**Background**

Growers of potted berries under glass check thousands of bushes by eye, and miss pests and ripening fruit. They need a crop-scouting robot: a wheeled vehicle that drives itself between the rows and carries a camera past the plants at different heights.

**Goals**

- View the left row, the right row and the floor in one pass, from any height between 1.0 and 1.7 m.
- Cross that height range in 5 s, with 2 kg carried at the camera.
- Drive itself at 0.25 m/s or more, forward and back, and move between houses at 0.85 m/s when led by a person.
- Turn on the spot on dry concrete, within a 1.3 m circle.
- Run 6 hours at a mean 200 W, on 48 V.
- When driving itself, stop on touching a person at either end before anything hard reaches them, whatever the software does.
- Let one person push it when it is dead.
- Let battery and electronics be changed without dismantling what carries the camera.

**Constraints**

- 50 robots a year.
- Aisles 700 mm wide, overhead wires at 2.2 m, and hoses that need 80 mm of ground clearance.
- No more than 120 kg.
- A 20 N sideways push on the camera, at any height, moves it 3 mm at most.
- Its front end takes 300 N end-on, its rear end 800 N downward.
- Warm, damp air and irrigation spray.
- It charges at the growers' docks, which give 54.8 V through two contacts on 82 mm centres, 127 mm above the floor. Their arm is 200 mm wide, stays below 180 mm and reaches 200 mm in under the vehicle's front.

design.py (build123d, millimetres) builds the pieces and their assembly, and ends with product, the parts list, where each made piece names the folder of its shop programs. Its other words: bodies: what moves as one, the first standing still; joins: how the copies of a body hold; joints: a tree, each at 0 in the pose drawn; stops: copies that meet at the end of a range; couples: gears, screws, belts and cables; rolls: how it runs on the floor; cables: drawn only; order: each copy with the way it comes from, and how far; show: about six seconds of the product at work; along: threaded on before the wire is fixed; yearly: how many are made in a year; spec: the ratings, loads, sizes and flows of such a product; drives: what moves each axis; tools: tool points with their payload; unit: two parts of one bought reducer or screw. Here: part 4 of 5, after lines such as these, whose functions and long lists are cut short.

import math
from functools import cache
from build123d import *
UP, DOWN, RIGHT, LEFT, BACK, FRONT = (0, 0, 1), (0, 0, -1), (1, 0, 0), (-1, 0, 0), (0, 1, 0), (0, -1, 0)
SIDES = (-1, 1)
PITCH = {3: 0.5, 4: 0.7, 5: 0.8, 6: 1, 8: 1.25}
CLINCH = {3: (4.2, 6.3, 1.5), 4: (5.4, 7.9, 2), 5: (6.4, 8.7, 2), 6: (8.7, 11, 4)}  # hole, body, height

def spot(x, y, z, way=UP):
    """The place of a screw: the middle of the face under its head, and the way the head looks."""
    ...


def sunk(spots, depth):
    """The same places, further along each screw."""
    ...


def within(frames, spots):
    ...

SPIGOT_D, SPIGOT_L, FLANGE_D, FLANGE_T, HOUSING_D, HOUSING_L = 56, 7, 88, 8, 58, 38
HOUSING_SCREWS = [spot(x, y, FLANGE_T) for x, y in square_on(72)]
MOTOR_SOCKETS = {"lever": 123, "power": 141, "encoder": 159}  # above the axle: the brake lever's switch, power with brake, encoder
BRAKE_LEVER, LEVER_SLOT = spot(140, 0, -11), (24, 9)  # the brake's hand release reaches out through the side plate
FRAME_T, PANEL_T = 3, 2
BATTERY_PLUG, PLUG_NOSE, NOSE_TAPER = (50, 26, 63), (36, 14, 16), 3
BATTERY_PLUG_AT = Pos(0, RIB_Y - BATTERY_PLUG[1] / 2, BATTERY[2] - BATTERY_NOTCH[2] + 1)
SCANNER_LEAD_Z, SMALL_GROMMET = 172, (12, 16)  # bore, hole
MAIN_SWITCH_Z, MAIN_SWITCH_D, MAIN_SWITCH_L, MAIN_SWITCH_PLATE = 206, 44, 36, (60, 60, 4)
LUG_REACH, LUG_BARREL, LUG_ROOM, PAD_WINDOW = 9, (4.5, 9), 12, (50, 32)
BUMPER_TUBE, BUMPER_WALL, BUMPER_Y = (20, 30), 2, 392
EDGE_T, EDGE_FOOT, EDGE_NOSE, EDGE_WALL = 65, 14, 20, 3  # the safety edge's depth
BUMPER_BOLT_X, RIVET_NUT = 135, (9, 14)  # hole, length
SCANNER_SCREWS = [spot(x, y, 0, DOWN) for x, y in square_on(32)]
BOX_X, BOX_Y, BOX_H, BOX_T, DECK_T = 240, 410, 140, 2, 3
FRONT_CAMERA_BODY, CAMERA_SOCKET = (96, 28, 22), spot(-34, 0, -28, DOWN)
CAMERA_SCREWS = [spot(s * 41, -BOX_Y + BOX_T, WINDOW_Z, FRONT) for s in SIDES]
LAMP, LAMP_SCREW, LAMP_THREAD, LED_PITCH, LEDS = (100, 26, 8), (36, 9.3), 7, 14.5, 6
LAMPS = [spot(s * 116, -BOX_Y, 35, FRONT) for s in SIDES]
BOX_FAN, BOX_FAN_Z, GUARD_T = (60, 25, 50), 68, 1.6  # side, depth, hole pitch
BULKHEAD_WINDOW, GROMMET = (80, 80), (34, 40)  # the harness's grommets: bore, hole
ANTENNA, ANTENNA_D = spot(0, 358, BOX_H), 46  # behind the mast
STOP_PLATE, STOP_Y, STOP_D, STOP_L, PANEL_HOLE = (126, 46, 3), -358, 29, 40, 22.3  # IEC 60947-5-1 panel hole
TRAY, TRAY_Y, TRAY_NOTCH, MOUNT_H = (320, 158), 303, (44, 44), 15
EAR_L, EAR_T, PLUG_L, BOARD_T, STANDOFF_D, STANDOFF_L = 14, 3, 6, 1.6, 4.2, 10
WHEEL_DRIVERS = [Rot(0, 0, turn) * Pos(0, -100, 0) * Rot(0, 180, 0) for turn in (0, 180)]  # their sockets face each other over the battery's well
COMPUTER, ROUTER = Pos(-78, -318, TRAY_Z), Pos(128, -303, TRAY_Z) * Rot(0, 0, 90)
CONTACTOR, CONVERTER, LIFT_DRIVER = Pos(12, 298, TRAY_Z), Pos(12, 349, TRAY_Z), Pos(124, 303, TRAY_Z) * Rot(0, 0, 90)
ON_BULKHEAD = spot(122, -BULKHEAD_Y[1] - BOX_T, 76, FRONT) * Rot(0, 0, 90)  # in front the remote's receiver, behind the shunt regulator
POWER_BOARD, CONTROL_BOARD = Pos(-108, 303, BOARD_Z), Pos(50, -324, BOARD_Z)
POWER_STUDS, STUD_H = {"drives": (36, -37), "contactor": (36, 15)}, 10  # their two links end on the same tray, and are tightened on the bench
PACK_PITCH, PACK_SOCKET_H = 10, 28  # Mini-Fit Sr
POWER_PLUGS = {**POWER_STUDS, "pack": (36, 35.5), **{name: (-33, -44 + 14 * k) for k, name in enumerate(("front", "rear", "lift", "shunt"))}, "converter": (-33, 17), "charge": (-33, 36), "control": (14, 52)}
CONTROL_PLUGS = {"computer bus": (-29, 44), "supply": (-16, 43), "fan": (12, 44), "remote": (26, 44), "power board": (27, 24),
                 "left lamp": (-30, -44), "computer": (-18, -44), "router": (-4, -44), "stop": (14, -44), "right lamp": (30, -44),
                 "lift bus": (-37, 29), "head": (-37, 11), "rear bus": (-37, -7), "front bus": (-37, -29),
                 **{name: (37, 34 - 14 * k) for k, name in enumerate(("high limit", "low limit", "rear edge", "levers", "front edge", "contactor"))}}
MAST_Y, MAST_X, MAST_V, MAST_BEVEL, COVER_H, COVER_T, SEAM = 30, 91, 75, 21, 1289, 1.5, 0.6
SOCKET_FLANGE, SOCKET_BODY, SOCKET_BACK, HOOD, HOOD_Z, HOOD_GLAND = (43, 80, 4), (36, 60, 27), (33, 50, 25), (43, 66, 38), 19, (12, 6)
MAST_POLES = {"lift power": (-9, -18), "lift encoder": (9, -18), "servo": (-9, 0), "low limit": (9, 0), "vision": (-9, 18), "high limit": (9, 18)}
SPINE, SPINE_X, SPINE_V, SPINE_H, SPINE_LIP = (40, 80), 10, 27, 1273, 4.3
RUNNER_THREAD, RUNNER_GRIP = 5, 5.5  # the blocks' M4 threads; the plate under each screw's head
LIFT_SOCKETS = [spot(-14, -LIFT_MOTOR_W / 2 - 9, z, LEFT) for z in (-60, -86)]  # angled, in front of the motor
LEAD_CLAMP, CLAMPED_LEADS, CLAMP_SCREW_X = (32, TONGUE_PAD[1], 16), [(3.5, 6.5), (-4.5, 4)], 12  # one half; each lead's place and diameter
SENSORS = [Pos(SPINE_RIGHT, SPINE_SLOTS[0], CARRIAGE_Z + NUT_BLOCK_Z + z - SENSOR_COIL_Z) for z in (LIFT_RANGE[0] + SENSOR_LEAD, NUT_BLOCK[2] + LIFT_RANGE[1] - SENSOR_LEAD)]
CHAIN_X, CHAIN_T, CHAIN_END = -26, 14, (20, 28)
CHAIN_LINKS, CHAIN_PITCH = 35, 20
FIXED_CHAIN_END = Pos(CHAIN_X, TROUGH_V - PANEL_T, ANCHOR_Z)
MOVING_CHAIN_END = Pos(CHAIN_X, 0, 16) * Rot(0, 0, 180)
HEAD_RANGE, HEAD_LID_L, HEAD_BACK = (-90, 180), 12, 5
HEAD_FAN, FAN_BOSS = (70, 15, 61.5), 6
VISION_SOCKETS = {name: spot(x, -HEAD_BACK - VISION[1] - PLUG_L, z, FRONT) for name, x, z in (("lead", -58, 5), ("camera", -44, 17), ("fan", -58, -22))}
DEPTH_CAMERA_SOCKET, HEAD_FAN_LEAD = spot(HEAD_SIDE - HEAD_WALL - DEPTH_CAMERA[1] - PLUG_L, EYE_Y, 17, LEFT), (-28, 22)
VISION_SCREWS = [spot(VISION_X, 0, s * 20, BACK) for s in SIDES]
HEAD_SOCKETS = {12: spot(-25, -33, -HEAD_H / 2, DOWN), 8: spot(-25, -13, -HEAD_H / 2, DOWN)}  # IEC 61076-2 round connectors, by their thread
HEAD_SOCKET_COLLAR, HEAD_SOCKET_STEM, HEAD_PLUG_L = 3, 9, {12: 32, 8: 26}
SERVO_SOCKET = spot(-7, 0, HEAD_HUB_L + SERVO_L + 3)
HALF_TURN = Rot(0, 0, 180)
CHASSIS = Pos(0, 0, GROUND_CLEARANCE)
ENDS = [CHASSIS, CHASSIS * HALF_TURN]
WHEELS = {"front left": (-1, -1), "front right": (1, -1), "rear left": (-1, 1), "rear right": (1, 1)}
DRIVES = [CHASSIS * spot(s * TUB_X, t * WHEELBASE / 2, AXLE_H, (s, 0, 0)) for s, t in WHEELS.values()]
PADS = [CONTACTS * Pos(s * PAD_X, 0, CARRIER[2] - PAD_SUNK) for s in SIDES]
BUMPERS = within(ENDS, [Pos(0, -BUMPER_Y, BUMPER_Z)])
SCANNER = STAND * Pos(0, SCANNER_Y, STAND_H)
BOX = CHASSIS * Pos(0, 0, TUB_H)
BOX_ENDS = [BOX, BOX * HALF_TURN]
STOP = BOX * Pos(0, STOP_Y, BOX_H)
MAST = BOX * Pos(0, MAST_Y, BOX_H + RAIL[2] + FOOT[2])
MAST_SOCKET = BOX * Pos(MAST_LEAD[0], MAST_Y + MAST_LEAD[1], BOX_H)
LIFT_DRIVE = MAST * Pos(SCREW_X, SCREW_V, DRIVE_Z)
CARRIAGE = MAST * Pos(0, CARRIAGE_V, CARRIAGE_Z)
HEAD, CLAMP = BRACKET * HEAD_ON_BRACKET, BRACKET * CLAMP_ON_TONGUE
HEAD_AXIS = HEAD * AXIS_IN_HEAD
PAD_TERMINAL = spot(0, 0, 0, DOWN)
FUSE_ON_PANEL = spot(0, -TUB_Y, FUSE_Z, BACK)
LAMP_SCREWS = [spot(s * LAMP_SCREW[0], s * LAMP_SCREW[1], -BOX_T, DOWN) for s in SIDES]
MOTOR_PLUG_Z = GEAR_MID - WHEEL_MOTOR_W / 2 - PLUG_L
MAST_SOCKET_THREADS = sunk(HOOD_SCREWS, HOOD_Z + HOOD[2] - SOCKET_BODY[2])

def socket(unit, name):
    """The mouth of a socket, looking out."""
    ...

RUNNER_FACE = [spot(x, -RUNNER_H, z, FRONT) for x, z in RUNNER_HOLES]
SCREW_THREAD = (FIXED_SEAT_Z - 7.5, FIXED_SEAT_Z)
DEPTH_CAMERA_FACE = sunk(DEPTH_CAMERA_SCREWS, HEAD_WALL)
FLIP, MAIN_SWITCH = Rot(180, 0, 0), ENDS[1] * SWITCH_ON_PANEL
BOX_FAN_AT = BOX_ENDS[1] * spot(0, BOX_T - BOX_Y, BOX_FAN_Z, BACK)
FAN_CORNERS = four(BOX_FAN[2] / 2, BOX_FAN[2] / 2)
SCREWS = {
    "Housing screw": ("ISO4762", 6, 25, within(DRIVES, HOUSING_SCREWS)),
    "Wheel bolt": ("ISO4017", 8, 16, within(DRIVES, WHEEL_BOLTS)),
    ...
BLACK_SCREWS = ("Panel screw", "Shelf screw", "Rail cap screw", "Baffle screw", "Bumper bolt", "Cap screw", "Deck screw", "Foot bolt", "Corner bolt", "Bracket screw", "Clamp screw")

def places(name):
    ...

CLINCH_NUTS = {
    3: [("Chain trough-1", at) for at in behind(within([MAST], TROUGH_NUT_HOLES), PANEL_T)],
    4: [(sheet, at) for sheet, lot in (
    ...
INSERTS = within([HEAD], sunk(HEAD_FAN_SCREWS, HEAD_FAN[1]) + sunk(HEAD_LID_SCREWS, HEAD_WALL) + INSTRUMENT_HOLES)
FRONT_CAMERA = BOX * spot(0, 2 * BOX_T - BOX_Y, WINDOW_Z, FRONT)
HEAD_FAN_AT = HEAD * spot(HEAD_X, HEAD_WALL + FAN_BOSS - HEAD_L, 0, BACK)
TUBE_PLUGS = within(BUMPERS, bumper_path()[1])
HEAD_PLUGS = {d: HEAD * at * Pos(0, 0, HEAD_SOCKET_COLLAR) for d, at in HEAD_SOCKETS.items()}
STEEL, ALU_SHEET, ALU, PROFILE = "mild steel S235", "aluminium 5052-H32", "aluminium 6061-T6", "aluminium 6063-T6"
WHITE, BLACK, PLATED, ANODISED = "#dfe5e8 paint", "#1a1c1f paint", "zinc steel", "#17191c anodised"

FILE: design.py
# The side plates carry the axles, and are of the stronger steel.
MADE = {
    "Floor plate": (STEEL, WHITE), "Side plate": ("structural steel S355", WHITE), "Rib": (STEEL, WHITE), "Front panel": (STEEL, WHITE), "Rear panel": (STEEL, WHITE),
    "Baffle": (ALU_SHEET, BLACK), "Spacer": (ALU, ANODISED), "Contact plate": (STEEL, WHITE), "Contact carrier": ("acetal (POM)", "white plastic"),
    "Contact pad": ("copper", "copper"), "Shelf": (STEEL, WHITE), "Bumper bar": (STEEL, BLACK), "Scanner stand": (STEEL, WHITE),
    "Battery pad": ("foam", "black foam"), "Belly hatch": (ALU_SHEET, WHITE), "Power board": ("FR4", "green plastic"), "Control board": ("FR4", "green plastic"),
    "Bearing housing": (ALU, ANODISED), "Axle": ("steel C45", PLATED), "Inner spacer": ("stainless steel 304", "stainless steel"),
    "Outer spacer": (ALU, "aluminium"), "Hub": (ALU, ANODISED),
    "Box pan": (ALU_SHEET, WHITE), "Front cap": (ALU_SHEET, WHITE), "Rear cap": (ALU_SHEET, WHITE), "Camera plate": (ALU_SHEET, WHITE),
    "Pedestal": (STEEL, PLATED), "Bulkhead": (ALU_SHEET, "aluminium"), "Front tray": (ALU_SHEET, "aluminium"), "Rear tray": (ALU_SHEET, "aluminium"),
    "Deck gasket": ("foam", "black foam"), "Deck": (ALU_SHEET, WHITE),
    "Stop plate": (ALU_SHEET, WHITE), "Deck rail": (PROFILE, "aluminium"),
    "Mast foot": (ALU, WHITE), "Spine": (PROFILE, "#3d5468 anodised"), "Cover block": (ALU, "aluminium"), "Right cover": (ALU_SHEET, WHITE), "Left cover": (ALU_SHEET, WHITE),
    "Top cap": (ALU, WHITE), "Nut strip": (STEEL, PLATED), "Drive bracket": (ALU, ANODISED), "Bearing cover": (STEEL, PLATED),
    "Lead clamp": ("PA12", "black plastic"), "Chain trough": (ALU_SHEET, BLACK), "Carriage plate": (ALU, ANODISED),
    "Nut block": (ALU, ANODISED), "Tongue": (ALU, ANODISED),
    "Head bracket": ("PA12", WHITE), "Head spindle": ("stainless steel 303", "stainless steel"), "Head hub": (ALU, "aluminium"),
    "Head housing": ("PA12", WHITE), "Head lid": ("PA12", WHITE), "Head window": ("acrylic", "clear"),
    "Spindle socket": (ALU, "aluminium"), "Shelf brace": (STEEL, WHITE), "Cap rib": (ALU_SHEET, WHITE),
}


def xyz(v):
    return [round(c, 3) for c in v]


def way_of(place, local=UP):
    return xyz((place * Pos(*local)).position - place.position)


def female(spots, d, depth):
    return [{"male": False, "d": d, "pitch": PITCH[d], "from": xyz(s.position), "to": xyz(e.position)} for s, e in zip(spots, sunk(spots, depth))]


def male(spots, d, length):
    return [{**t, "male": True} for t in female(spots, d, length)]


def fine(is_male, d, z0, z1):
    """A connector's thread of 1 mm pitch, along its z."""
    return {"male": is_male, "d": d, "pitch": 1, "from": [0, 0, z0], "to": [0, 0, z1]}


def unit(name, grams, finish, material=None, **more):
    return {"bought": name, "grams": grams, "finish": finish, **({"material": material} if material else {}), **more}


GEARMOTOR = "brushless motor 48 V 200 W 3000 rpm with 50:1 right-angle hollow-shaft gearhead, power-off brake 0.32 N m with latching hand release and its switch (two NC contacts), and incremental encoder"
WHEEL = "pneumatic wheel 12 x 4.50-6, block tread, on a steel rim"
LIFT_MOTOR = "servo motor 48 V 100 W 0.32 N m, 40 mm flange, power-off brake, multi-turn absolute encoder"
HEAD_SERVO = "planetary gear servo 32 mm 12 V 10 W, 2 N m, absolute encoder, CAN driver"
GUIDE_SET, SCREW_SET = "profile rail HGR15 x 1060 with two HGH15CA blocks", "ball screw SFU1610 x 1107 with flanged nut and machined ends"
STOP_SWITCH, MAIN = "emergency stop switch 22 mm, latching, three NC contacts 6 A", "rotary battery isolator switch, two poles 60 V 63 A, flange mounted"
LAMP_UNIT, ORIGIN = "LED lamp 12 V 6 W, six lenses", [spot(0, 0, 0)]
BOUGHT = {
    "Wheel gearmotor": unit(GEARMOTOR, 3240, "#2b2e33 paint", "aluminium", threads=female(sunk(HOUSING_SCREWS, FLANGE_T + FRAME_T), 6, 16) + female([BRAKE_LEVER], 6, 10)),
    "Brake lever": unit("screw-in release lever M6 for a motor brake", 14, "black plastic", "steel", threads=male(ORIGIN, 6, 8)),
    "Hollow shaft": unit(GEARMOTOR, 290, "steel", "steel"),
    "Rim": unit(WHEEL, 1100, "#2b2e33 paint", "steel"), "Tyre": unit(WHEEL, 1700, "black rubber", "rubber NR"),
    "Wheel bearing inner": {"bought": "BEARING 6204"}, "Wheel bearing outer": {"bought": "BEARING 6204"},
    "Fixed bearing inner": {"bought": "BEARING 6201"}, "Fixed bearing outer": {"bought": "BEARING 6201"},
    "Top bearing inner": {"bought": "BEARING 6000"}, "Top bearing outer": {"bought": "BEARING 6000"},
    "Head bearing inner": {"bought": "BEARING 6902"}, "Head bearing outer": {"bought": "BEARING 6902"},
    "Axle circlip": unit("circlip DIN 471 20 x 1.2", 1.3, "blackened steel", "spring steel", flexible=True),
    "Spindle circlip": unit("circlip DIN 471 15 x 1", 1, "blackened steel", "spring steel", flexible=True),
    "Screw circlip": unit("circlip DIN 471 10 x 1", 0.4, "blackened steel", "spring steel", flexible=True),
    "Support ring": unit("support ring DIN 988 S 22 x 32 x 2", 6.5, "blackened steel", "spring steel"),
    "Cap seal": unit("self-adhesive EPDM foam strip 10 x 6", 7, "black foam", "foam"),
    "Shaft seal": unit("shaft seal 28 x 40 x 7", 8, "black rubber", "rubber NBR"),
    "Key": unit("parallel key DIN 6885 A 6 x 6 x 40", 11, "steel", "steel C45"),
    "Axle washer": {"bought": "ISO7089 M16"}, "Axle nut": {"bought": "ISO7040 M16"},
    "Safety edge": unit("safety edge 30 x 65, two NC channels on four wires, 45 mm travel under 250 N, self-adhesive", 520, "#16191e rubber", "rubber EPDM"),
    "Tube plug": unit("ribbed tube plug 30 x 20", 4, "black plastic", "LDPE"), "Rail cap": unit("screw-on profile end cap 40 x 15", 3, "black plastic", "PA6"),
    "Rivet nut": unit("knurled rivet nut M6, flush head", 4, PLATED, "steel", threads=female([spot(0, 0, -6)], 6, RIVET_NUT[1] - 6)),
    "Ring lug": unit("crimp ring lug M4 for 2.5 mm2, angled 90 degrees", 1.5, "copper", "copper"),
    "Laser scanner": unit("2D laser scanner 5 V 2 W, 12 m, USB", 110, "black plastic", threads=female(SCANNER_SCREWS, 3, 6)),
    "Main switch": unit(MAIN, 130, "black plastic"), "Switch knob": unit(MAIN, 12, "red plastic"),
    "Stop switch": unit(STOP_SWITCH, 30, "#c8404a plastic", threads=[{"male": True, "d": 22, "pitch": 1, "from": [0, 0, 0], "to": [0, 0, -16]}]),
    "Stop nut": unit("panel nut M22 x 1", 2, "black plastic", "PA6", threads=[{"male": False, "d": 22, "pitch": 1, "from": [0, 0, 0], "to": [0, 0, 5]}]),
    "Stop button": unit(STOP_SWITCH, 8, "#d8232f plastic"),
    **{f"{name} grommet": unit(f"grommet {bore:g} x {hole}, groove {groove}", grams, "black rubber", "rubber EPDM") for name, (bore, hole), groove, grams in (
        ("Small", SMALL_GROMMET, PANEL_T, 2), ("Shelf", SMALL_GROMMET, FRAME_T, 2), ("Harness", GROMMET, BOX_T, 4))},
    "Battery": unit("LiFePO4 battery pack 15S, 48 V 30 Ah, 60 A, with protection board, thermistor, recessed grips and drawer socket", 13000, "#24406e plastic"),
    "Battery plug": unit("floating blind-mate drawer plug, two poles 60 V 75 A, touch-proof", 110, "black plastic"),
    "Mast socket": unit("panel socket 43 x 80, IP65 with flange gasket, keyed, power (16 A), signal and Ethernet contacts", 110, "#30343a paint", "aluminium", threads=female(MAST_SOCKET_THREADS, 4, 12)),
    "Mast plug": unit("screw-locked plug 43 x 66, IP65, keyed, with six cable glands", 130, "#30343a paint", "aluminium"),
    "Shunt regulator": unit("shunt regulator 48 V, clamps at 57 V, 12 A peak, 20 W mean, with its brake resistor", 180, "aluminium", "aluminium"),
    "Wheel driver": unit("two-channel brushless motor driver 48 V 2 x 15 A, CAN, brake outputs, safe-torque-off input that also drops the brakes, safely limited speed of each wheel and of their difference, with its release input", 450, "#30343a paint", "aluminium"),
    "Remote receiver": unit("receiver of a hold-to-run radio remote, 868 MHz, 12 V 1.5 W, CAN, two safety contacts", 110, "grey plastic"),
    "Contactor": unit("DC contactor 60 V 50 A, coil 12 V 3 W", 160, "black plastic"), "Fuse holder": unit("panel fuse holder with sealed lid and MIDI fuse 58 V 50 A", 40, "black plastic"),
    "Computer": unit("vision computer 12 V 25 W in a finned case, Ethernet, USB, CAN", 700, "#30343a paint", "aluminium"),
    "Router": unit("Wi-Fi and 4G router 12 V 5 W", 160, "grey plastic"), "Lift driver": unit("servo driver 48 V 10 A, CAN, brake output, safe-torque-off input that also drops the brake", 260, "#30343a paint", "aluminium"),
    "Antenna": unit("Wi-Fi, 4G and 868 MHz puck antenna, M12 stud, with its sealing pad", 35, "#dfe5e8 plastic", threads=[{"male": True, "d": 12, "pitch": 1.5, "from": [0, 0, 0], "to": [0, 0, -12]}]),
    "Converter": unit("DC converter 48 V to 12 V 10 A", 280, "aluminium", "aluminium"),
    "Front camera": unit("USB camera 5 V 1 W", 70, "black plastic", threads=female([spot(s.position.X, 0, 0) for s in CAMERA_SCREWS], 4, 8)),
    "Lamp": unit(LAMP_UNIT, 50, "#2c3438 paint", "aluminium", threads=female(sunk(LAMP_SCREWS, BOX_T), 4, LAMP_THREAD)), "Lamp lenses": unit(LAMP_UNIT, 2, "#f2f4e4 plastic"),
    "Box fan": unit("fan 60 x 25, 12 V 2 W, with threaded corners", 60, "black plastic", threads=female([spot(x, y, z, way) for x, y in FAN_CORNERS for z, way in ((0, DOWN), (BOX_FAN[1], UP))], 4, 10)),
    "Fan guard": unit("wire finger guard for a 60 mm fan", 9, "chrome", "steel"),
    "Fan filter": unit("filter with washable foam mat and grille for a 60 mm fan", 14, "black plastic", "ABS"),

    "Head fan": unit("fan 70 x 15, 12 V 1.5 W", 45, "black plastic"),
    "Rubber mount": unit("rubber mount 15 x 15 M4, stud and socket", 7, "black rubber", "rubber NR", threads=male(ORIGIN, 4, 6) + female([spot(0, 0, MOUNT_H)], 4, 7)),
    "Shoulder screw": unit("shoulder screw DIN 923 M4 x 2", 2, PLATED, "steel", threads=male(ORIGIN, 4, 6)),
    "Thumb screw": unit("knurled thumb screw DIN 464 M4 x 8", 8, PLATED, "steel", threads=male(ORIGIN, 4, 8)),
    "Drive dowel": {"bought": "ISO2338 8x28"}, "Stop pin": {"bought": "ISO2338 4x16"},
    "Buffer": unit("rubber buffer 30 x 30, M6 stud", 32, "black rubber", "rubber NR", threads=male(ORIGIN, 6, 10)),
    "Spring pin": unit("coiled spring pin ISO 8750 6 x 20", 3, PLATED, "spring steel"),  # 6.35 before it is driven in; drawn as a tube
    "Gusset": unit("corner bracket 40 x 40 for T-slot 8", 55, "aluminium", "aluminium"),
    "Guide rail": unit(GUIDE_SET, 1540, "steel", "steel"), "Runner block": unit(GUIDE_SET, 180, "steel", "steel", threads=female(RUNNER_FACE, 4, RUNNER_THREAD)),
    "Ball screw": unit(SCREW_SET, 1600, "steel", "steel", threads=[{"male": True, "d": 12, "pitch": 1, "from": [0, 0, SCREW_THREAD[0]], "to": [0, 0, SCREW_THREAD[1]]}]),
    "Ball nut": unit(SCREW_SET, 230, "steel", "steel"),
    "Screw lock nut": unit("self-locking bearing nut M12 x 1", 6, "blackened steel", "steel", threads=[{"male": False, "d": 12, "pitch": 1, "from": [0, 0, 0], "to": [0, 0, 6]}]),
    "Lift motor": unit(LIFT_MOTOR, 760, "black paint", "aluminium"), "Lift rotor": unit(LIFT_MOTOR, 21, "steel", "steel"),
    "Coupling": unit("jaw coupling 25 x 34, clamp hubs 8 and 8, elastomer spider", 40, "aluminium", "aluminium"),
    "Limit sensor": unit("inductive limit sensor 12 V, NPN open collector, NC, 4 mm on all metals, for T-slot 8", 12, "black plastic"),
    "Chain anchor": unit("anchor link of a 14 x 20 cable chain", 4, "black plastic", "PA6"),
    "Cable clip": unit("screw-on P-clip for cables, 12 x 7", 1, "black plastic", "PA6"), "Carriage clip": unit("screw-on P-clip for cables, 7 x 14", 1, "black plastic", "PA6"),
    "Head servo": unit(HEAD_SERVO, 190, "#30343a paint", "aluminium"), "Servo output": unit(HEAD_SERVO, 10, "steel", "steel"),
    "Depth camera": unit("stereo depth camera 5 V 2 W, 1280 x 720, USB", 60, "#30343a paint", "aluminium", threads=female(DEPTH_CAMERA_FACE, 3, 7)),
    "Vision module": unit("camera processor 12 V 8 W with heat sink, Ethernet, fan output", 150, "#30343a paint", "aluminium", threads=female(sunk(VISION_SCREWS, HEAD_BACK), 3, 7)),
    **{name: piece for lead_name, d, poles in (("Vision", 12, "Y-coded, Ethernet and 12 V 6 A"), ("Servo", 8, "four poles 4 A")) for name, piece in (
        (f"{lead_name} socket", unit(f"panel socket M{d}, {poles}, IP67", d, "chrome", "brass", threads=[fine(True, d, 0, -HEAD_SOCKET_STEM), fine(True, d, HEAD_SOCKET_COLLAR, HEAD_SOCKET_COLLAR + 8)])),
        (f"{lead_name} socket nut", unit(f"panel nut M{d} x 1", 1.5, "chrome", "brass", threads=[fine(False, d, 0, 3)])),
        (f"{lead_name} plug", unit(f"moulded cable plug M{d}, {poles}, IP67", d, "black plastic", threads=[fine(False, d, 0, 9)])))},
    "Antenna nut": unit("lock nut M12 x 1.5", 1, "black plastic", "PA6", threads=[{"male": False, "d": 12, "pitch": 1.5, "from": [0, 0, 0], "to": [0, 0, 5]}]),
    "Insert": {"bought": "INSERT M3x6"}, "Standoff": {"bought": "STANDOFF M3x10"}, "Stud": {"bought": "STUD M4x10", "finish": WHITE},
    "Lock nut M4": {"bought": "ISO10511 M4"}, "Bracket washer": {"bought": "ISO7089 M4", "finish": "blackened steel"}, "Terminal washer": {"bought": "ISO7089 M4"},
    **{f"Clinch nut M{d}": {"bought": f"CLINCH M{d}"} for d in CLINCH},
    **{f"Slot nut M{d}": unit(f"slot nut M{d} for T-slot 8", 9, PLATED, "steel", threads=female([spot(0, 0, 2.5)], d, 7)) for d in (3, 4, 6)},
    **{name: {"bought": f"{standard} M{d}x{length}", **({"finish": "blackened steel"} if name in BLACK_SCREWS else {})} for name, (standard, d, length, _) in SCREWS.items()},
}


def some(name, first, last=None):
    return [f"{name}-{k}" for k in range(first, (last or first) + 1)]


def one(*names):
    return [f"{name}-1" for name in names]


def every(name):
    return some(name, 1, len(places(name)))


def put(names, way=None, travel=80):
    names = [names] if isinstance(names, str) else names
    return {"put": names, **({"from": list(way), "travel": travel} if way else {})}


def fitted(name, spots, first=1, last=None, travel=60, local=UP):
    """Steps for copies that each come along their own axis."""
    by_way = {}
    for k in range(first, (last or len(spots)) + 1):
        by_way.setdefault(tuple(way_of(spots[k - 1], local)), []).append(f"{name}-{k}")
    return [put(names, way, travel) for way, names in by_way.items()]


def screwed(name, first=1, last=None, travel=60):
    return fitted(name, places(name), first, last, travel + SCREWS[name][2])


def group(name, steps, way=None, travel=80):
    return [{"group": name, "steps": steps}, put("@" + name, way, travel)]


CLINCHED = [(f"Clinch nut M{d}-{k}", sheet, at) for d, nuts in CLINCH_NUTS.items() for k, (sheet, at) in enumerate(nuts, 1)]


def with_nuts(sheet, travel=40):
    """A sheet, and its clinch nuts after it."""
    by_way = {}
    for name, own, at in CLINCHED:
        if own == sheet:
            by_way.setdefault(tuple(way_of(at)), []).append(name)
    return [put(sheet), *[put(names, way, travel) for way, names in by_way.items()]]


def rings(name, k):
    return [f"{name} bearing inner-{k}", f"{name} bearing outer-{k}"]


def drive_steps(n):
    at = DRIVES[n - 1]
    out, inward = way_of(at), way_of(at, DOWN)
    shaft = [put(f"Axle-{n}"), put(rings("Wheel", 2 * n), inward, 130), put(f"Inner spacer-{n}", inward, 120), put(f"Outer spacer-{n}", inward, 120),
             put(rings("Wheel", 2 * n - 1), inward, 110), put(f"Axle circlip-{n}", inward, 90), put(f"Key-{2 * n - 1}", UP, 40)]
    cartridge = [put(f"Bearing housing-{n}"), put(f"Shaft seal-{n}", inward, 60), *group(f"axle {n}", shaft, inward, 160)]
    return [put([f"Wheel gearmotor-{n}", f"Hollow shaft-{n}"], FRONT if n < 3 else BACK, 150), *group(f"drive {n}", cartridge, out, 150), *screwed("Housing screw", 4 * n - 3, 4 * n), put(f"Brake lever-{n}", out, 60),
            put(f"Key-{2 * n}", UP, 40), put(f"Hub-{n}", out, 100), put(f"Axle washer-{n}", out, 40), put(f"Axle nut-{n}", out, 40)]


def bumper_steps(n):
    outward = (FRONT, BACK)[n - 1]
    bar = [put(f"Bumper bar-{n}"), put(some("Rivet nut", 2 * n - 1, 2 * n), UP, 30), *fitted("Tube plug", TUBE_PLUGS, 2 * n - 1, 2 * n, 30), put(f"Safety edge-{n}", outward, 60)]
    return [*group(f"bumper {n}", bar, outward, 120), *screwed("Bumper bolt", 2 * n - 1, 2 * n)]


def shelf_steps(n):
    outward = (FRONT, BACK)[n - 1]
    return [*group(f"shelf {n}", [put(f"Shelf-{n}"), put(some("Shelf brace", 2 * n - 1, 2 * n), DOWN, 100)], outward), *screwed("Shelf screw", 6 * n - 5, 6 * n, 130)]


def tray_steps(n, name, steps):
    """The tray comes in through the cap's opening, and is set down and pushed under the shoulder screws' heads."""
    way = (-1, 1)[n - 1]
    return [{"group": name, "steps": steps}, {"put": ["@" + name], "path": [[0, 15 * way, 0], [0, 0, 8], [0, 220 * way, 0]]},
            {"put": some("Thumb screw", 2 * n - 1, 2 * n), "path": [[0, 0, 12], [0, 80 * way, 0]]}]


def cap_steps(n, name, steps):
    """The ribs are welded in first. The cap comes in low, clear of the deck's gasket, and is lifted against it."""
    way = (-1, 1)[n - 1]
    shell = [put(f"{name.capitalize()}-1"), put(some("Cap rib", 2 * n - 1, 2 * n), (0, -way, 0), 130), put(f"Cap seal-{n}", (0, -way, 0), 130)]
    return [{"group": name, "steps": shell + steps}, {"put": ["@" + name], "path": [[0, 0, -2], [0, 130 * way, 0]]}]


def driver_steps(n):
    """The driver comes up through the battery's well and over the rib; its six leads are plugged in from there."""
    return [{"put": [f"Wheel driver-{n}"], "path": [[0, 0, -5], [0, 30 * (1, -1)[n - 1], 0], [0, 0, -260]]}, *screwed("Unit screw", 2 * n - 1, 2 * n, 260)]


CHASSIS_STEPS = [
    *with_nuts("Side plate-1"), *[step for n in (1, 2) for step in group(f"floor {n}", with_nuts(f"Floor plate-{n}"), LEFT, 260)], put("Rib-1", UP, 260), *group("rear rib", with_nuts("Rib-2"), UP, 260),
    *group("left side", with_nuts("Side plate-2"), LEFT), put(some("Battery pad", 1, 2), DOWN, 200), put("Battery plug-1", DOWN, 200), *screwed("Battery plug screw"),
    *[step for n in range(1, 5) for step in drive_steps(n)],
    *group("front panel", [put("Front panel-1"), put("Small grommet-1", FRONT, 30), put(some("Spacer", 1, 2), BACK, 30),
                           *group("baffle", [*with_nuts("Baffle-1"), put("Small grommet-2", FRONT, 30)], BACK, 30), *screwed("Baffle screw")], FRONT),
    *group("rear panel", [*with_nuts("Rear panel-1"), put(some("Stud", 3, 4) + some("Small grommet", 3), BACK, 30), put("Fuse holder-1", FRONT, 40), put(some("Lock nut M4", 3, 4), FRONT, 40),
                          put(one("Main switch", "Switch knob"), BACK), *screwed("Switch screw")], BACK),
    *screwed("Panel screw"),
    *group("contacts", [put("Contact carrier-1"), put(some("Contact pad", 1, 2), FRONT, 30), *screwed("Pad screw"), put(some("Ring lug", 1, 2), BACK, 30),
                        put(some("Terminal washer", 1, 2), BACK, 30), *screwed("Terminal screw"), *group("contact plate", with_nuts("Contact plate-1"), BACK, 30), *screwed("Carrier screw")], FRONT),
    *screwed("Shelf screw", 13, 14), *shelf_steps(1), *shelf_steps(2), put("Shelf grommet-1", UP, 120),
    *group("scanner", [*with_nuts("Scanner stand-1", 20), put("Laser scanner-1", UP), *screwed("Scanner screw")], UP, 120), *screwed("Stand screw"),
    *bumper_steps(1), *bumper_steps(2),
    *[put([f"Rim-{n}", f"Tyre-{n}"], way_of(at), 160) for n, at in enumerate(DRIVES, 1)], *screwed("Wheel bolt", travel=90),
]
BOX_STEPS = [
    *group("pan", [*with_nuts("Box pan-1", 160), put(some("Harness grommet", 1, 3), UP, 160)], UP),
    *[step for n in (1, 2) for step in group(f"pedestal {n}", with_nuts(f"Pedestal-{n}", 150), UP, 160)], *screwed("Box bolt", travel=150), put(some("Rubber mount", 1, 8), UP, 160), put(some("Shoulder screw", 1, 4), UP, 140),
    *group("bulkhead 1", [*with_nuts("Bulkhead-1", 150), put(some("Harness grommet", 4, 5), BACK, 60), put("Remote receiver-1", FRONT, 60), *screwed("Unit screw", 15, 16)], UP, 160),
    *group("bulkhead 2", [*with_nuts("Bulkhead-2", 150), put(some("Harness grommet", 6, 7), BACK, 60), put("Shunt regulator-1", BACK, 60), *screwed("Unit screw", 17, 18)], UP, 160),
    *screwed("Bulkhead screw", travel=150),
    *tray_steps(1, "front tray", [*with_nuts("Front tray-1"), put(some("Standoff", 1, 4), DOWN, 30), put(one("Computer", "Router"), UP), *screwed("Unit screw", 5, 8),
                                  put("Control board-1", UP), *screwed("Board screw", 1, 4)]),
    *tray_steps(2, "rear tray", [*with_nuts("Rear tray-1"), put(some("Standoff", 5, 10), DOWN, 30), put(one("Contactor", "Converter", "Lift driver"), UP), *screwed("Unit screw", 9, 14),
                                 put("Power board-1", UP), *screwed("Board screw", 5, 10)]),
    *group("deck", [*with_nuts("Deck-1"), put("Deck gasket-1", DOWN, 30), put(one("Mast socket", "Stop plate", "Antenna"), UP, 40), *screwed("Socket screw"),
                    put(one("Stop switch", "Stop button"), UP), put(one("Stop nut", "Antenna nut"), DOWN)], UP),
    *screwed("Deck screw"), put(some("Deck rail", 1, 2), UP, 30), *screwed("Rail bolt"),
    put(["Slot nut M6-1", "Slot nut M6-3"], FRONT, 320), put(["Slot nut M6-2", "Slot nut M6-4"], BACK, 260), put(some("Rail cap", 1, 2), BACK, 120), *screwed("Rail cap screw"),
]
SCREW_STEPS = [put(one("Ball screw", "Ball nut")), put("Nut block-1", DOWN, 240), *screwed("Nut screw", 1, 4), put("Bearing cover-1", DOWN),
               put(rings("Fixed", 2), DOWN), put(rings("Fixed", 1), DOWN), put("Screw lock nut-1", DOWN),
               *group("drive bracket", [put("Drive bracket-1"), put(some("Drive dowel", 1, 2), LEFT, 30), put("Support ring-1", UP, 40)], DOWN), *screwed("Bearing cover screw", travel=20), {"put": ["Buffer-1"], "path": [[0, 0, 12], [0, -80, 0]]},
               *group("lift motor", [put(one("Lift motor", "Lift rotor")), put("Coupling-1", UP)], DOWN), *screwed("Motor screw", travel=130), put(rings("Top", 1), UP), put("Screw circlip-1", UP, 30)]
MAST_STEPS = [
    put("Mast foot-1"), put(some("Spring pin", 1, 2), UP, 30), put("Spine-1", UP, 30), *screwed("Spine bolt", 1, 2),
    *[put(name, UP, SPINE_H + 20) for name in some("Slot nut M6", 5, 8) + some("Slot nut M4", 1, 2) + some("Slot nut M3", 1, 5) + one("Nut strip")],
    put("Gusset-1", RIGHT, 200), put("Gusset-2", LEFT, 200), *screwed("Gusset bolt", 1, 2), *screwed("Gusset bolt", 3, 4),
    put(one("Guide rail") + some("Runner block", 1, 2), FRONT, 200), *screwed("Guide screw", 4, travel=20),
    {**screwed("Guide screw", 1, 3, 20)[0], "aside": {block: [0, 0, 300] for block in some("Runner block", 1, 2)}},
    put(some("Limit sensor", 1, 2), RIGHT, 200), *screwed("Sensor screw"), *group("ball screw", SCREW_STEPS, RIGHT, 200), *screwed("Drive bolt"),
    put(some("Cable clip", 4, 6), RIGHT, 200), *screwed("Spine clip screw"),
    *group("carriage", [put("Carriage plate-1"), put("Chain anchor-2", BACK, 30), *screwed("Anchor screw", 3, 4), put("Carriage clip-1", FRONT, 30), *screwed("Carriage clip screw")], FRONT, 200),
    *screwed("Runner screw"), *screwed("Nut screw", 5, 8),
    put("Tongue-1", FRONT, 200), *screwed("Tongue screw"), put("Lead clamp-1", FRONT, 200), put("Lead clamp-2", FRONT, 200), *screwed("Clamp screw"),
    *group("trough", [*with_nuts("Chain trough-1"), put(one("Chain anchor") + some("Cable clip", 1, 3), FRONT, 30), *screwed("Anchor screw", 1, 2), *screwed("Trough clip screw")], LEFT, 200), *screwed("Trough screw"),
    *group("cap", [put("Top cap-1"), put(some("Buffer", 2) + some("Spring pin", 3, 4), DOWN, 40)], UP), *screwed("Spine bolt", 3, 4),
    put("Cover block-1", LEFT, 200), put("Cover block-2", RIGHT, 200), *screwed("Block screw"),
]
BRACKET_STEPS = [put("Head bracket-1"), *group("socket", [put("Spindle socket-1"), put("Stop pin-1", FRONT, 30)], FRONT, 40)]
JOINT_STEPS = [put("Head hub-1"),
               *group("spindle", [put("Head spindle-1"), put(rings("Head", 1), FRONT, 40), put(rings("Head", 2), FRONT, 40), put("Spindle circlip-1", FRONT, 40)], FRONT),
               put(one("Head servo", "Servo output"), FRONT, 40), *screwed("Servo screw")]
HEAD_STEPS = [
    put("Head housing-1"), put(some("Insert", 9, 12), RIGHT, 40), put("Head window-1", RIGHT, 20), put(one("Vision socket", "Servo socket"), DOWN, 30),
    *[{"put": [name], "path": [[0, 0, 8], [0, -130, 0]]} for name in one("Servo socket nut", "Vision socket nut")],
    *group("head joint", JOINT_STEPS, FRONT, 180), put("Vision module-1", FRONT, 140), put("Depth camera-1", FRONT), *screwed("Back screw"), *screwed("Head screw", 1, 4),
    *group("head lid", [put("Head lid-1"), *fitted("Insert", INSERTS, last=8, travel=40), put("Head fan-1", BACK, 40), *screwed("Fan screw")], FRONT, 40), *screwed("Head screw", 5, 8),
]
# What is opened for service goes on last, and comes off first: end caps, mast covers, wheel drivers, battery and hatch.
CLOSING_STEPS = [
    *cap_steps(1, "front cap", [put(some("Stud", 1, 2), FRONT, 30), *[put([f"Lamp-{n}", f"Lamp lenses-{n}"], FRONT, 30) for n in (1, 2)],
                                put("Camera plate-1", BACK, 140), put(some("Lock nut M4", 1, 2), BACK, 140), *screwed("Lamp screw", travel=140), put("Front camera-1", BACK, 140), *screwed("Camera screw")]),
    *cap_steps(2, "rear cap", [put("Box fan-1", FRONT, 140), put("Fan filter-1", BACK, 30), *screwed("Filter screw"), put("Fan guard-1", FRONT, 140), *screwed("Guard screw", travel=140)]),
    *screwed("Cap screw"),
    *[{"put": [name], "path": [[s * (MAST_X + 4), 0, 0], [0, 0, COVER_H + 100]]} for name, s in zip(one("Left cover", "Right cover"), SIDES)], *screwed("Cover screw"),
    *driver_steps(1), *driver_steps(2), put("Battery-1", DOWN, 200), *screwed("Keeper screw"), put("Belly hatch-1", DOWN, 80), *screwed("Hatch screw"),
]
ORDER = [*CHASSIS_STEPS, *BOX_STEPS, put(some("Spacer", 3, 6), UP, 30), *group("mast", MAST_STEPS, UP), *screwed("Foot bolt"), *screwed("Corner bolt"),
         {"put": ["Mast plug-1"], "path": [[0, 0, 12], [0, -250, 0]]}, *screwed("Hood screw"),
         *group("bracket", BRACKET_STEPS, FRONT, 400), put(some("Bracket washer", 1, 4), FRONT, 400), *screwed("Bracket screw"),
         *group("head", HEAD_STEPS, FRONT, 250), *screwed("Spindle screw"), put(one("Vision plug", "Servo plug"), DOWN, 30), *CLOSING_STEPS]


def turning_with_wheel(n):
    singles = ("Axle", "Inner spacer", "Axle circlip", "Hollow shaft", "Hub", "Axle washer", "Axle nut", "Rim", "Tyre")
    return [f"{name}-{n}" for name in singles] + some("Wheel bearing inner", 2 * n - 1, 2 * n) + some("Key", 2 * n - 1, 2 * n) + some("Wheel bolt", 4 * n - 3, 4 * n)


BODIES = {
    "frame": [],
    **{f"{name} wheel": turning_with_wheel(n) for n, name in enumerate(WHEELS, 1)},
    "screw": one("Ball screw", "Coupling", "Lift rotor", "Screw lock nut", "Top bearing inner", "Screw circlip") + some("Fixed bearing inner", 1, 2),
    "carriage": one("Carriage plate", "Nut block", "Ball nut", "Tongue", "Head bracket", "Head spindle", "Spindle circlip", "Servo output", "Spindle screw") + some("Chain anchor", 2) + some("Anchor screw", 3, 4)
    + one("Spindle socket", "Stop pin", "Carriage clip", "Carriage clip screw") + some("Lead clamp", 1, 2) + every("Clamp screw")
    + some("Runner block", 1, 2) + some("Head bearing inner", 1, 2) + some("Bracket washer", 1, 4) + every("Runner screw") + every("Nut screw") + every("Tongue screw") + every("Bracket screw"),
    "head": one("Head hub", "Head servo", "Head housing", "Head lid", "Head window", "Depth camera", "Vision module", "Head fan")
    + one("Vision socket", "Vision socket nut", "Vision plug", "Servo socket", "Servo socket nut", "Servo plug")
    + some("Head bearing outer", 1, 2) + some("Insert", 1, 12) + every("Back screw") + every("Head screw") + every("Servo screw") + every("Fan screw"),
}


def joined(names, to, how):
    return [[name, to, how] for name in names]


JOINS = [
    # MIG fillet welds, stitched
    *[[a, b, "weld"] for a in some("Side plate", 1, 2) for b in some("Floor plate", 1, 2) + some("Rib", 1, 2)], *[[f"Rib-{n}", f"Floor plate-{n}", "weld"] for n in (1, 2)],
    *[[f"Shelf brace-{k}", f"Shelf-{(k + 1) // 2}", "weld"] for k in range(1, 5)],
    # TIG: the upper ribs without a break and dressed flush, the lower ones stitched
    *joined(some("Cap rib", 1, 2), "Front cap-1", "weld"), *joined(some("Cap rib", 3, 4), "Rear cap-1", "weld"),
    *[[name, sheet, "press"] for name, sheet, _ in CLINCHED], *joined(some("Stud", 1, 2), "Front cap-1", "press"), *joined(some("Stud", 3, 4), "Rear panel-1", "press"),
    *joined(some("Standoff", 1, 4), "Front tray-1", "press"), *joined(some("Standoff", 5, 10), "Rear tray-1", "press"),
    # Rivet nuts are upset behind the tube's wall, and the plugs hold by their ribs; both are drawn plain
    *[[f"{name}-{k}", f"Bumper bar-{(k + 1) // 2}", "press"] for name in ("Rivet nut", "Tube plug") for k in range(1, 5)],
    # The knurled inserts are melted in
    *joined(some("Insert", 1, 8), "Head lid-1", "press"), *joined(some("Insert", 9, 12), "Head housing-1", "press"),
    # Seals and the ball screw's upper journal come oversize, and are drawn at their nominal sizes
    *[[f"Shaft seal-{n}", f"Bearing housing-{n}", "press"] for n in range(1, 5)], ["Top bearing inner-1", "Ball screw-1", "press"],
    # Shafts k6; a collar and a circlip hold each pair as well
    *[[f"Wheel bearing inner-{k}", f"Axle-{(k + 1) // 2}", "press"] for k in range(1, 9)], *joined(some("Head bearing inner", 1, 2), "Head spindle-1", "press"),
    *joined(some("Spring pin", 1, 2), "Mast foot-1", "press"), *joined(some("Spring pin", 3, 4), "Top cap-1", "press"),
    # Dowels m6 in reamed holes
    *joined(some("Drive dowel", 1, 2), "Drive bracket-1", "press"), ["Stop pin-1", "Spindle socket-1", "press"],
    # Two-part epoxy
    ["Spindle socket-1", "Head bracket-1", "glue"],
    # Acrylic adhesive tape, and clear silicone for the window
    *[[f"{name}-{n}", f"{under}-{n}", "glue"] for name, under in (("Safety edge", "Bumper bar"), ("Battery pad", "Rib")) for n in (1, 2)],
    *joined(one("Deck gasket", "Stop plate"), "Deck-1", "glue"), ["Cap seal-1", "Front cap-1", "glue"], ["Cap seal-2", "Rear cap-1", "glue"], ["Head window-1", "Head housing-1", "glue"],
    *joined(one("Lift rotor", "Ball screw"), "Coupling-1", "clamp"),
]

# The harness. Two leads hang in a loop under the head

def run(d, corners, body="frame"):
    """A cable's way round its corners, at over three diameters' radius."""
    ways = [(b - a).normalized() for a, b in zip(corners, corners[1:])]
    points = [(corners[0], ways[0])]
    for corner, a, b in zip(corners[1:], ways, ways[1:]):
        reach = 3.15 * d * math.tan(math.radians(a.get_angle(b)) / 2)
        points += [(corner - a * reach, a), (corner + b * reach, b)]
    return [[body, xyz(p), xyz(way)] for p, way in [*points, (corners[-1], ways[-1])]]


def corners_of(start, end, legs):
    """Leaves one socket, changes the coordinates that each leg names, and goes straight into the other socket."""
    corners, out = [start.position], Vector(way_of(end))
    for leg in legs:
        corners.append(Vector(*[leg.get(axis, v) for axis, v in zip("xyz", corners[-1])]))
    ahead = end.position + out * (corners[-1] - end.position).dot(out)
    return [*corners, *([ahead] if (ahead - corners[-1]).length > 0.01 else []), end.position]


def laid(d, start, end, *legs, body="frame"):
    return run(d, corners_of(start, end, legs), body)


def lead(d, finish, *route, body="frame"):
    return {"d": d, "finish": finish, "through": laid(d, *route, body=body)}


def pair(start, end, *legs):
    """Plus and minus as two cores of 2.5 mm2, side by side at the pitch of their plug."""
    corners = corners_of(start, end, legs)
    ways = [(b - a).normalized() for a, b in zip(corners, corners[1:])]
    aside, offsets = Vector(way_of(start, RIGHT)) * CORE_PITCH / 2, []
    for a, b in zip([ways[0], *ways], [*ways, ways[-1]]):
        offsets.append(aside - a * (aside.dot(a + b) / a.dot(a + b)))
        aside = offsets[-1] - b * offsets[-1].dot(b)
    return [{"d": CORE_D, "finish": finish, "through": run(CORE_D, [c + o * s for c, o in zip(corners, offsets)])} for s, finish in zip(SIDES, (DARK, RED))]


CORE_D, CORE_PITCH = 3, 5
FITTED = {"Front driver": ("Wheel driver", BOX * WHEEL_DRIVERS[0]), "Rear driver": ("Wheel driver", BOX * WHEEL_DRIVERS[1]), "Fuse": ("Fuse holder", ENDS[1] * FUSE_ON_PANEL),
          "Shunt regulator": ("Shunt regulator", BOX_ENDS[1] * ON_BULKHEAD), "Remote receiver": ("Remote receiver", BOX * ON_BULKHEAD),
          **{name: (name, BOX * at) for name, at in (("Computer", COMPUTER), ("Router", ROUTER), ("Contactor", CONTACTOR), ("Converter", CONVERTER), ("Lift driver", LIFT_DRIVER))}}


def plug(where, name, aside=0):
    if where in FITTED:
        kind, at = FITTED[where]
        return at * socket(kind, name)
    at, plugs = (POWER_BOARD, POWER_PLUGS) if where == "Power" else (CONTROL_BOARD, CONTROL_PLUGS)
    return BOX * at * spot(plugs[name][0] + aside, plugs[name][1], BOARD_T + (STUD_H if name in POWER_STUDS and where == "Power" else 2))


def pack_pole(side):
    """Where a lead of the pack meets its latching plug on the power board: plus at -1, minus at 1."""
    x, y = POWER_PLUGS["pack"]
    return BOX * POWER_BOARD * spot(x, y + side * PACK_PITCH / 2, BOARD_T + PACK_SOCKET_H)


def motor_socket(wheel, name, up=0):
    return DRIVES[list(WHEELS).index(wheel)] * spot(MOTOR_SOCKETS[name] + up, 0, MOTOR_PLUG_Z, DOWN)


def motor_lead(wheel, name, d, finish, first, aside, last, inward):
    """From the driver's socket over the battery's well, round the driver's side and over the rib, to the motor."""
    (side, end), (driver, hand), to = WHEELS[wheel], MOTOR_SIDES[wheel], motor_socket(wheel, name)
    return lead(d, finish, plug(driver, f"{hand} {name}"), to, dict(y=end * first), dict(x=side * aside), dict(y=end * last), dict(x=side * inward, z=to.position.Z))


def vision_socket(name):
    return HEAD * VISION_SOCKETS[name]


def mast_pole(name, way):
    """Where a lead meets the mast's plug from above, or its socket from below."""
    return MAST_SOCKET * spot(*MAST_POLES[name], HOOD_Z + HOOD[2] + HOOD_GLAND[1] if way == UP else -SOCKET_BACK[2], way)


def clamp_mouth(k, way):
    return CLAMP * spot(CLAMPED_LEADS[k][0], way[1] * LEAD_CLAMP[1] / 2, 0, way)


def head_pole(d, way):
    """Where a lead meets a head's plug from below, or its socket from inside."""
    return HEAD_PLUGS[d] * spot(0, 0, HEAD_PLUG_L[d]) if way == DOWN else HEAD * HEAD_SOCKETS[d] * spot(0, 0, -HEAD_SOCKET_STEM, DOWN)


def chain_mouth(anchor, up, x=0):
    return anchor * spot(x, -3 - CHAIN_T / 2, up * CHAIN_END[1] / 2, (0, 0, up))


def in_chain(x):
    """The free span of the cable chain: down the trough from the fixed anchor, through half a circle, and up into the carriage's anchor."""
    fixed, moving = chain_mouth(MAST * FIXED_CHAIN_END, -1, x).position, chain_mouth(CARRIAGE * MOVING_CHAIN_END, -1, -x).position
    r = (fixed.Y - moving.Y) / 2
    centre = (fixed + moving) / 2 - Vector(0, 0, (CHAIN_LINKS * CHAIN_PITCH - math.pi * r) / 2)
    loop = [["frame", xyz(centre + Vector(side) * r), way] for side, way in ((BACK, DOWN), (DOWN, FRONT), (FRONT, UP))]
    return [["frame", xyz(fixed), DOWN], *loop, ["carriage", xyz(moving), UP]]


RED, DARK, GREY, ORANGE, PURPLE, YELLOW = "#b3261e rubber", "#141a22 rubber", "#70757a rubber", "#d9731a rubber", "#4a3c96 rubber", "#d8b21e rubber"
BATTERY_POLES = [CHASSIS * BATTERY_PLUG_AT * spot(s * 12, BATTERY_PLUG[1] / 2, 15, BACK) for s in SIDES]
SWITCH_POLES = [MAIN_SWITCH * spot(10, 0, -MAIN_SWITCH_L, DOWN), MAIN_SWITCH * spot(0, MAIN_SWITCH_D / 2, 10 - MAIN_SWITCH_L, BACK)]
CHARGE_POLES = [MAIN_SWITCH * spot(-14, 0, -MAIN_SWITCH_L, DOWN), MAIN_SWITCH * spot(0, MAIN_SWITCH_D / 2, 18 - MAIN_SWITCH_L, BACK)]  # the switch's second pole: in, out
ANTENNA_LEADS = [BOX * ANTENNA * spot(s * 2.5, 0, -12, DOWN) for s in SIDES]
PAD_LEADS = [at * PAD_TERMINAL * Pos(0, -LUG_REACH, LUG_BARREL[1]) for at in PADS]
LAMP_LEADS = [BOX * at * spot(0, 0, -8, DOWN) for at in LAMPS]
LIFT_PLUGS = within([LIFT_DRIVE], LIFT_SOCKETS)
SENSOR_LEADS = [MAST * at * spot(5, 6, 0, BACK) for at in SENSORS]
EDGE_LEADS = [at * spot(0, -BUMPER_TUBE[0] / 2 - EDGE_FOOT / 2, -BUMPER_TUBE[1] / 2, DOWN) for at in BUMPERS]
MOTOR_SIDES = dict(zip(WHEELS, [("Front driver", "left"), ("Front driver", "right"), ("Rear driver", "right"), ("Rear driver", "left")]))

# Rails
#   48 V battery, 50 A: battery, blind-mate plug, MIDI fuse, first pole of the main switch, latching plug on the power board. Feeds the contactor and the converter (fuse 5 A).
#   Charging, 6 A up to 54.8 V for the 15 cells: pads, second pole of the main switch, fuse 10 A, blocking diodes, battery. The pads are never fed from the pack, and a flat pack charges with no help from the controller.
#       The dock switches on when it finds the 10k resistor between the pads, and off when its current stops. OFF parts pack, pads and that resistor from the robot: it is dead at the dock too.
#   48 V drives, 25 A, 45 A peak: behind the contactor, which closes when the precharge relay and its 15 ohms have brought the rail within 3 V of the pack.
#       Each wheel driver has a fuse of 20 A, the lift driver one of 7.5 A. The shunt regulator (fuse 15 A) burns what braking sends back over 57 V.
#   12 V, 10 A: converter. Through the control board, each on its own resettable fuse, to computer, router, head, lamps, fan, limit sensors, remote receiver and stop loop.
#   5 V, 1.5 A a port: USB of the computer and of the head's processor, for the scanner and the cameras. 3.3 V, 0.2 A: on the control board.
# Who drives and reads what
#   Wheel motors (5 A, 10 A peak) and brakes: a channel and brake output of the front or rear driver, orange lead; encoders: the same driver, grey lead.
#       With the four brake levers down, a dead robot is pushed, or towed by the eyes under its shelves. Their switches: control board, one yellow lead from motor to motor.
#   Lift motor (3 A, 9 A peak) and brake: lift driver, orange lead; encoder: the same, grey lead. Limit sensors: control board, grey leads; their open collectors hold its 3.3 V inputs low.
#   Head servo and its encoder: own driver, on 12 V and CAN from the control board, purple lead through the chain.
#   Head processor: 12 V and Ethernet from the computer, black lead through the chain; it serves the depth camera and the head fan.
#   Router: Ethernet from the computer. Remote receiver: control board, grey lead. Each has a coaxial lead to the antenna on the deck.
#   Scanner and front camera: computer, USB leads. Lamps, box fan, precharge relay and contactor: switched outputs of the control board.
#   Stop button, both safety edges and the four brake levers: a loop of two channels, one from 12 V and one to 0 V. Between their ends lie the contactor's coil and,
#       through the purple bus leads, the three drivers' safe-torque-off inputs. Either channel cuts the drives' rail, the motor stages and the brakes' current;
#       a crushed lead that joins the two trips the loop's fuse. The button's third contact cuts the head servo's 12 V.
#       Nothing can bridge a contact, and the robot doesn't drive while a lever is down. One that stands with an edge pressed is freed by hand.
#   Speed: by itself the robot runs at 0.27 m/s, forward and back. The wheel drivers watch this on their encoders, and at 0.30 m/s, or 0.06 between left and right, cut the torque and drop the brakes.
#       From there 8 mm to switch, 15 of delay (50 ms) and 14 of braking (3.2 m/s2) lie within an edge's 45 of travel, and its face stands 49 ahead of the lamps.
#       Full speed is for moving between houses, led by someone who holds the remote's hold-to-run button: only the receiver's two contacts lift the limits,
#       through the bus leads; no program can. The scanner steers and slows the robot, and is no part of its protection.
# The leads are tied into bundles that the bulkheads' grommets carry; the ties are not drawn
# Every lead that leaves a tray ends on a keyed plug that a hand reaches through the cap's opening; the caps' leads lie in loops, so that a cap is drawn off before it is unplugged.
CABLES = [
    # 48 V
    lead(6, RED, BATTERY_POLES[1], plug("Fuse", "in"), dict(y=172), dict(x=14, y=225, z=265)),
    lead(6, RED, plug("Fuse", "out"), SWITCH_POLES[0], dict(y=221)),
    lead(6, RED, SWITCH_POLES[1], pack_pole(-1), dict(z=416)),
    lead(6, RED, plug("Power", "contactor"), plug("Contactor", "in"), dict(z=398), dict(x=-30, y=311)),
    lead(6, RED, plug("Power", "drives"), plug("Contactor", "out"), dict(z=398), dict(x=-30, y=285)),
    lead(6, DARK, BATTERY_POLES[0], pack_pole(1), dict(y=165), dict(x=0, y=200), dict(y=233), dict(z=432)),
    *pair(plug("Power", "front"), plug("Front driver", "supply"), dict(z=403), dict(x=-83), dict(y=200), dict(x=-11, y=-4, z=375), dict(z=316)),
    *pair(plug("Power", "rear"), plug("Rear driver", "supply"), dict(z=415), dict(x=-83), dict(y=200), dict(x=11, y=4, z=385), dict(z=316)),
    *pair(plug("Power", "lift"), plug("Lift driver", "supply"), dict(z=424), dict(x=48, y=271), dict(z=398)),
    *pair(plug("Power", "shunt"), plug("Shunt regulator", "in"), dict(z=438), dict(x=-122, y=275)),
    *pair(plug("Power", "converter"), plug("Converter", "in"), dict(z=445)),
    lead(3, RED, PAD_LEADS[1], CHARGE_POLES[0], dict(y=-251), dict(z=230), dict(x=16, z=289), dict(y=-165), dict(x=110), dict(y=165), dict(x=14), dict(y=200, z=306)),
    lead(3, RED, CHARGE_POLES[1], plug("Power", "charge", 2.5), dict(z=392), dict(x=-50, y=296, z=388), dict(x=-114, y=303, z=410)),
    lead(3, DARK, PAD_LEADS[0], plug("Power", "charge", -2.5), dict(y=-251), dict(z=230), dict(x=-16, z=289), dict(y=-165), dict(x=-110), dict(y=165), dict(x=-9), dict(y=205, z=322), dict(y=236),
         dict(z=388), dict(x=-50, y=290), dict(x=-123, y=298, z=402)),
    # Motors
    *[motor_lead(wheel, "power", 6, ORANGE, 34, 97, 157, 26) for wheel in WHEELS],
    *[motor_lead(wheel, "encoder", 5, GREY, 24, 106, 167, 29) for wheel in WHEELS],
    lead(6, ORANGE, plug("Lift driver", "power"), mast_pole("lift power", DOWN), dict(x=66), dict(x=72, y=225, z=422), dict(y=190), dict(x=-112, y=80, z=352), dict(y=-5)),
    lead(5, GREY, plug("Lift driver", "encoder"), mast_pole("lift encoder", DOWN), dict(x=69), dict(x=64, y=230, z=402), dict(y=190), dict(x=-26, y=70, z=350), dict(y=20)),
    *[lead(d, colour, mast_pole(name, UP), at, dict(z=at.position.Z), dict(x=-10, y=at.position.Y)) for d, colour, name, at in zip((6, 5), (ORANGE, GREY), ("lift power", "lift encoder"), LIFT_PLUGS)],
    # The stop loop
    lead(5, GREY, plug("Control", "stop"), STOP * spot(0, 0, STOP_PLATE[2] - STOP_L, DOWN), dict(z=408)),
    lead(4, DARK, plug("Control", "front edge"), EDGE_LEADS[0], dict(z=386), dict(x=3, y=-231), dict(z=271), dict(y=-283), dict(y=-340, z=265), dict(z=208), dict(x=0, y=-380)),
    lead(4, DARK, plug("Control", "rear edge"), EDGE_LEADS[1], dict(z=415), dict(x=71, y=-216), dict(y=224), dict(x=4, y=238), dict(z=201), dict(x=0, y=262)),
    lead(4, YELLOW, plug("Control", "levers"), motor_socket("front left", "lever", 3), dict(z=392), dict(x=-2, y=-234), dict(z=281), dict(y=-205)),
    lead(4, YELLOW, motor_socket("front left", "lever", -3), motor_socket("front right", "lever", -3)),
    lead(4, YELLOW, motor_socket("front right", "lever", 3), motor_socket("rear right", "lever", 3), dict(x=19), dict(y=-170), dict(x=116, y=-169, z=299), dict(y=170), dict(x=32, y=170, z=280)),
    lead(4, YELLOW, motor_socket("rear right", "lever", -3), motor_socket("rear left", "lever", -3)),
    lead(3, GREY, plug("Control", "contactor"), plug("Contactor", "coil"), dict(z=409), dict(x=75, y=-230), dict(y=220), dict(x=40, y=259, z=432)),
    # 12 V and signals
    *pair(plug("Converter", "out"), plug("Control", "supply"), dict(z=412), dict(x=70, y=223, z=406), dict(y=-250)),
    lead(4, PURPLE, plug("Control", "front bus"), plug("Front driver", "bus"), dict(z=420), dict(x=67, y=-228), dict(y=-200), dict(x=11, y=-9, z=365), dict(z=316)),
    lead(4, PURPLE, plug("Control", "rear bus"), plug("Rear driver", "bus"), dict(z=411), dict(x=62, y=-228), dict(y=-200), dict(x=-11, y=9, z=365), dict(z=316)),
    lead(4, PURPLE, plug("Control", "lift bus"), plug("Lift driver", "bus"), dict(z=397), dict(x=75, y=-219), dict(y=224), dict(x=70, y=269, z=385)),
    lead(4, GREY, plug("Control", "power board"), plug("Power", "control"), dict(z=406), dict(x=-22, y=-265), dict(x=-64, y=-234, z=402), dict(y=222), dict(x=-89, y=336, z=403)),
    lead(4, GREY, plug("Control", "remote"), plug("Remote receiver", "control"), dict(z=442)),
    lead(4, DARK, plug("Computer", "scanner"), SCANNER * spot(0, 0, -2, DOWN), dict(y=-386), dict(z=436), dict(y=-290), dict(x=-5, y=-237), dict(z=273), dict(x=0, y=-297)),
    *pair(plug("Control", "computer") * HALF_TURN, plug("Computer", "supply"), dict(z=393), dict(x=10, y=-392), dict(x=-24)),  # this socket has its plus on the left
    lead(3, RED, plug("Control", "router"), plug("Router", "supply"), dict(z=381), dict(x=72, y=-376), dict(x=111, y=-366, z=377)),
    lead(3, PURPLE, plug("Control", "computer bus"), plug("Computer", "bus"), dict(z=383), dict(x=-7, y=-256, z=375), dict(x=-24, y=-249)),
    lead(5, GREY, plug("Computer", "net"), plug("Router", "net"), dict(y=-389), dict(x=20, z=379), dict(x=145, y=-375, z=377)),

    lead(4, DARK, plug("Computer", "camera"), FRONT_CAMERA * CAMERA_SOCKET, dict(y=-385), dict(z=425), dict(y=-300), dict(x=-34, z=448)),
    lead(3, DARK, plug("Control", "left lamp"), LAMP_LEADS[0], dict(z=430), dict(x=-20, y=-310, z=458), dict(x=-116), dict(y=-390), dict(z=375)),
    lead(3, DARK, plug("Control", "right lamp"), LAMP_LEADS[1], dict(z=445), dict(x=150, y=-330), dict(x=116, y=-390), dict(z=375)),
    lead(4, DARK, plug("Control", "fan"), BOX_FAN_AT * spot(-BOX_FAN[0] / 2, 0, BOX_FAN[1] / 2, LEFT), dict(z=398), dict(x=80, y=-228), dict(y=250), dict(x=150, y=265, z=430), dict(y=380),
         dict(x=60, y=395.5, z=408)),
    lead(4, DARK, plug("Router", "antenna"), ANTENNA_LEADS[1], dict(z=405), dict(x=86, y=-254), dict(y=241), dict(x=30, y=343, z=452)),
    lead(3, DARK, plug("Remote receiver", "antenna"), ANTENNA_LEADS[0], dict(y=-258), dict(x=88), dict(y=228), dict(x=5, y=325, z=456)),
    # The leads under the mast's socket lie down to the floor, and let the deck stand 150 above its place while they are laid
    lead(3, GREY, plug("Control", "low limit"), mast_pole("low limit", DOWN), dict(z=402), dict(x=66, y=-233), dict(y=-204), dict(x=-27, y=-60, z=360), dict(y=-5)),
    lead(3, GREY, plug("Control", "high limit"), mast_pole("high limit", DOWN), dict(z=411), dict(x=82, y=-228), dict(y=-200), dict(x=35, y=-62, z=360), dict(y=34)),
    lead(3, GREY, mast_pole("low limit", UP), SENSOR_LEADS[0], dict(z=650), dict(x=-20, y=4), dict(x=34), dict(y=55)),
    lead(3, GREY, mast_pole("high limit", UP), SENSOR_LEADS[1], dict(z=639), dict(x=-20, y=4), dict(x=34), dict(y=64.5)),
    # To the head, plug to plug. The 14 x 20 cable chain turns on R40, six diameters of its thicker lead; it is drawn as a round lead
    # From the clamp on, each lead is over 400 long: enough to pass round the arm to its plug when the head is turned over.
    lead(6.5, DARK, plug("Computer", "head"), mast_pole("vision", DOWN), dict(y=-393), dict(z=426), dict(y=-275), dict(x=-82, y=-240, z=412), dict(y=-195), dict(x=-125, y=-90, z=360), dict(y=34)),
    lead(4, PURPLE, plug("Control", "head"), mast_pole("servo", DOWN), dict(z=421), dict(x=-68, y=-233, z=418), dict(y=-200), dict(x=-112, y=-80, z=360), dict(y=16)),
    {"d": CHAIN_T, "finish": "#14161a plastic", "through": in_chain(0)},
    {"d": 6.5, "finish": DARK, "through": [
        *laid(6.5, mast_pole("vision", UP), chain_mouth(MAST * FIXED_CHAIN_END, 1, -3), dict(z=570), dict(x=-56, y=85, z=700), dict(z=1205), dict(x=-72, y=70, z=1275), dict(z=1325)),
        *in_chain(-3), *laid(6.5, chain_mouth(CARRIAGE * MOVING_CHAIN_END, 1, 3), clamp_mouth(0, BACK), dict(z=788), dict(x=-61, y=-27), dict(z=745), body="carriage"),
        ["carriage", xyz(clamp_mouth(0, FRONT).position), FRONT], ["carriage", [8, -94, 713], [0.05, -0.6, -0.8]], ["carriage", [-4, -170, 682], [-0.25, -0.97, 0]],
        ["carriage", [-44, -318, 750], [-0.05, -0.1, 1]], ["head", xyz(head_pole(12, DOWN).position), UP]]},
    {"d": 4, "finish": PURPLE, "through": [
        *laid(4, mast_pole("servo", UP), chain_mouth(MAST * FIXED_CHAIN_END, 1, 4), dict(z=560), dict(x=-68, y=30, z=590), dict(x=-62, y=85, z=680), dict(z=1205), dict(x=-76, y=84, z=1275), dict(z=1340)),
        *in_chain(4), *laid(4, chain_mouth(CARRIAGE * MOVING_CHAIN_END, 1, -4), clamp_mouth(1, BACK), dict(z=800), dict(x=-68, y=-34), dict(z=745), body="carriage"),
        ["carriage", xyz(clamp_mouth(1, FRONT).position), FRONT], ["carriage", [-1, -225, 729], [-0.05, -1, 0]], ["carriage", [-27, -330, 776], [-0.2, 0, 1]],
        ["carriage", [-24, -278, 812], [0.05, 1, 0.2]], ["head", xyz(head_pole(8, DOWN).position), UP]]},
    lead(5, DARK, head_pole(12, UP), vision_socket("lead"), dict(z=908), dict(y=-327), body="head"),
    lead(4, PURPLE, head_pole(8, UP), HEAD_AXIS * SERVO_SOCKET, dict(z=902), dict(x=-2, y=-259), dict(y=-320), body="head"),
    lead(4, DARK, HEAD * DEPTH_CAMERA_SOCKET, vision_socket("camera"), body="head"),
    lead(4, DARK, HEAD_FAN_AT * spot(*HEAD_FAN_LEAD, HEAD_FAN[1]), vision_socket("fan"), body="head"),
]
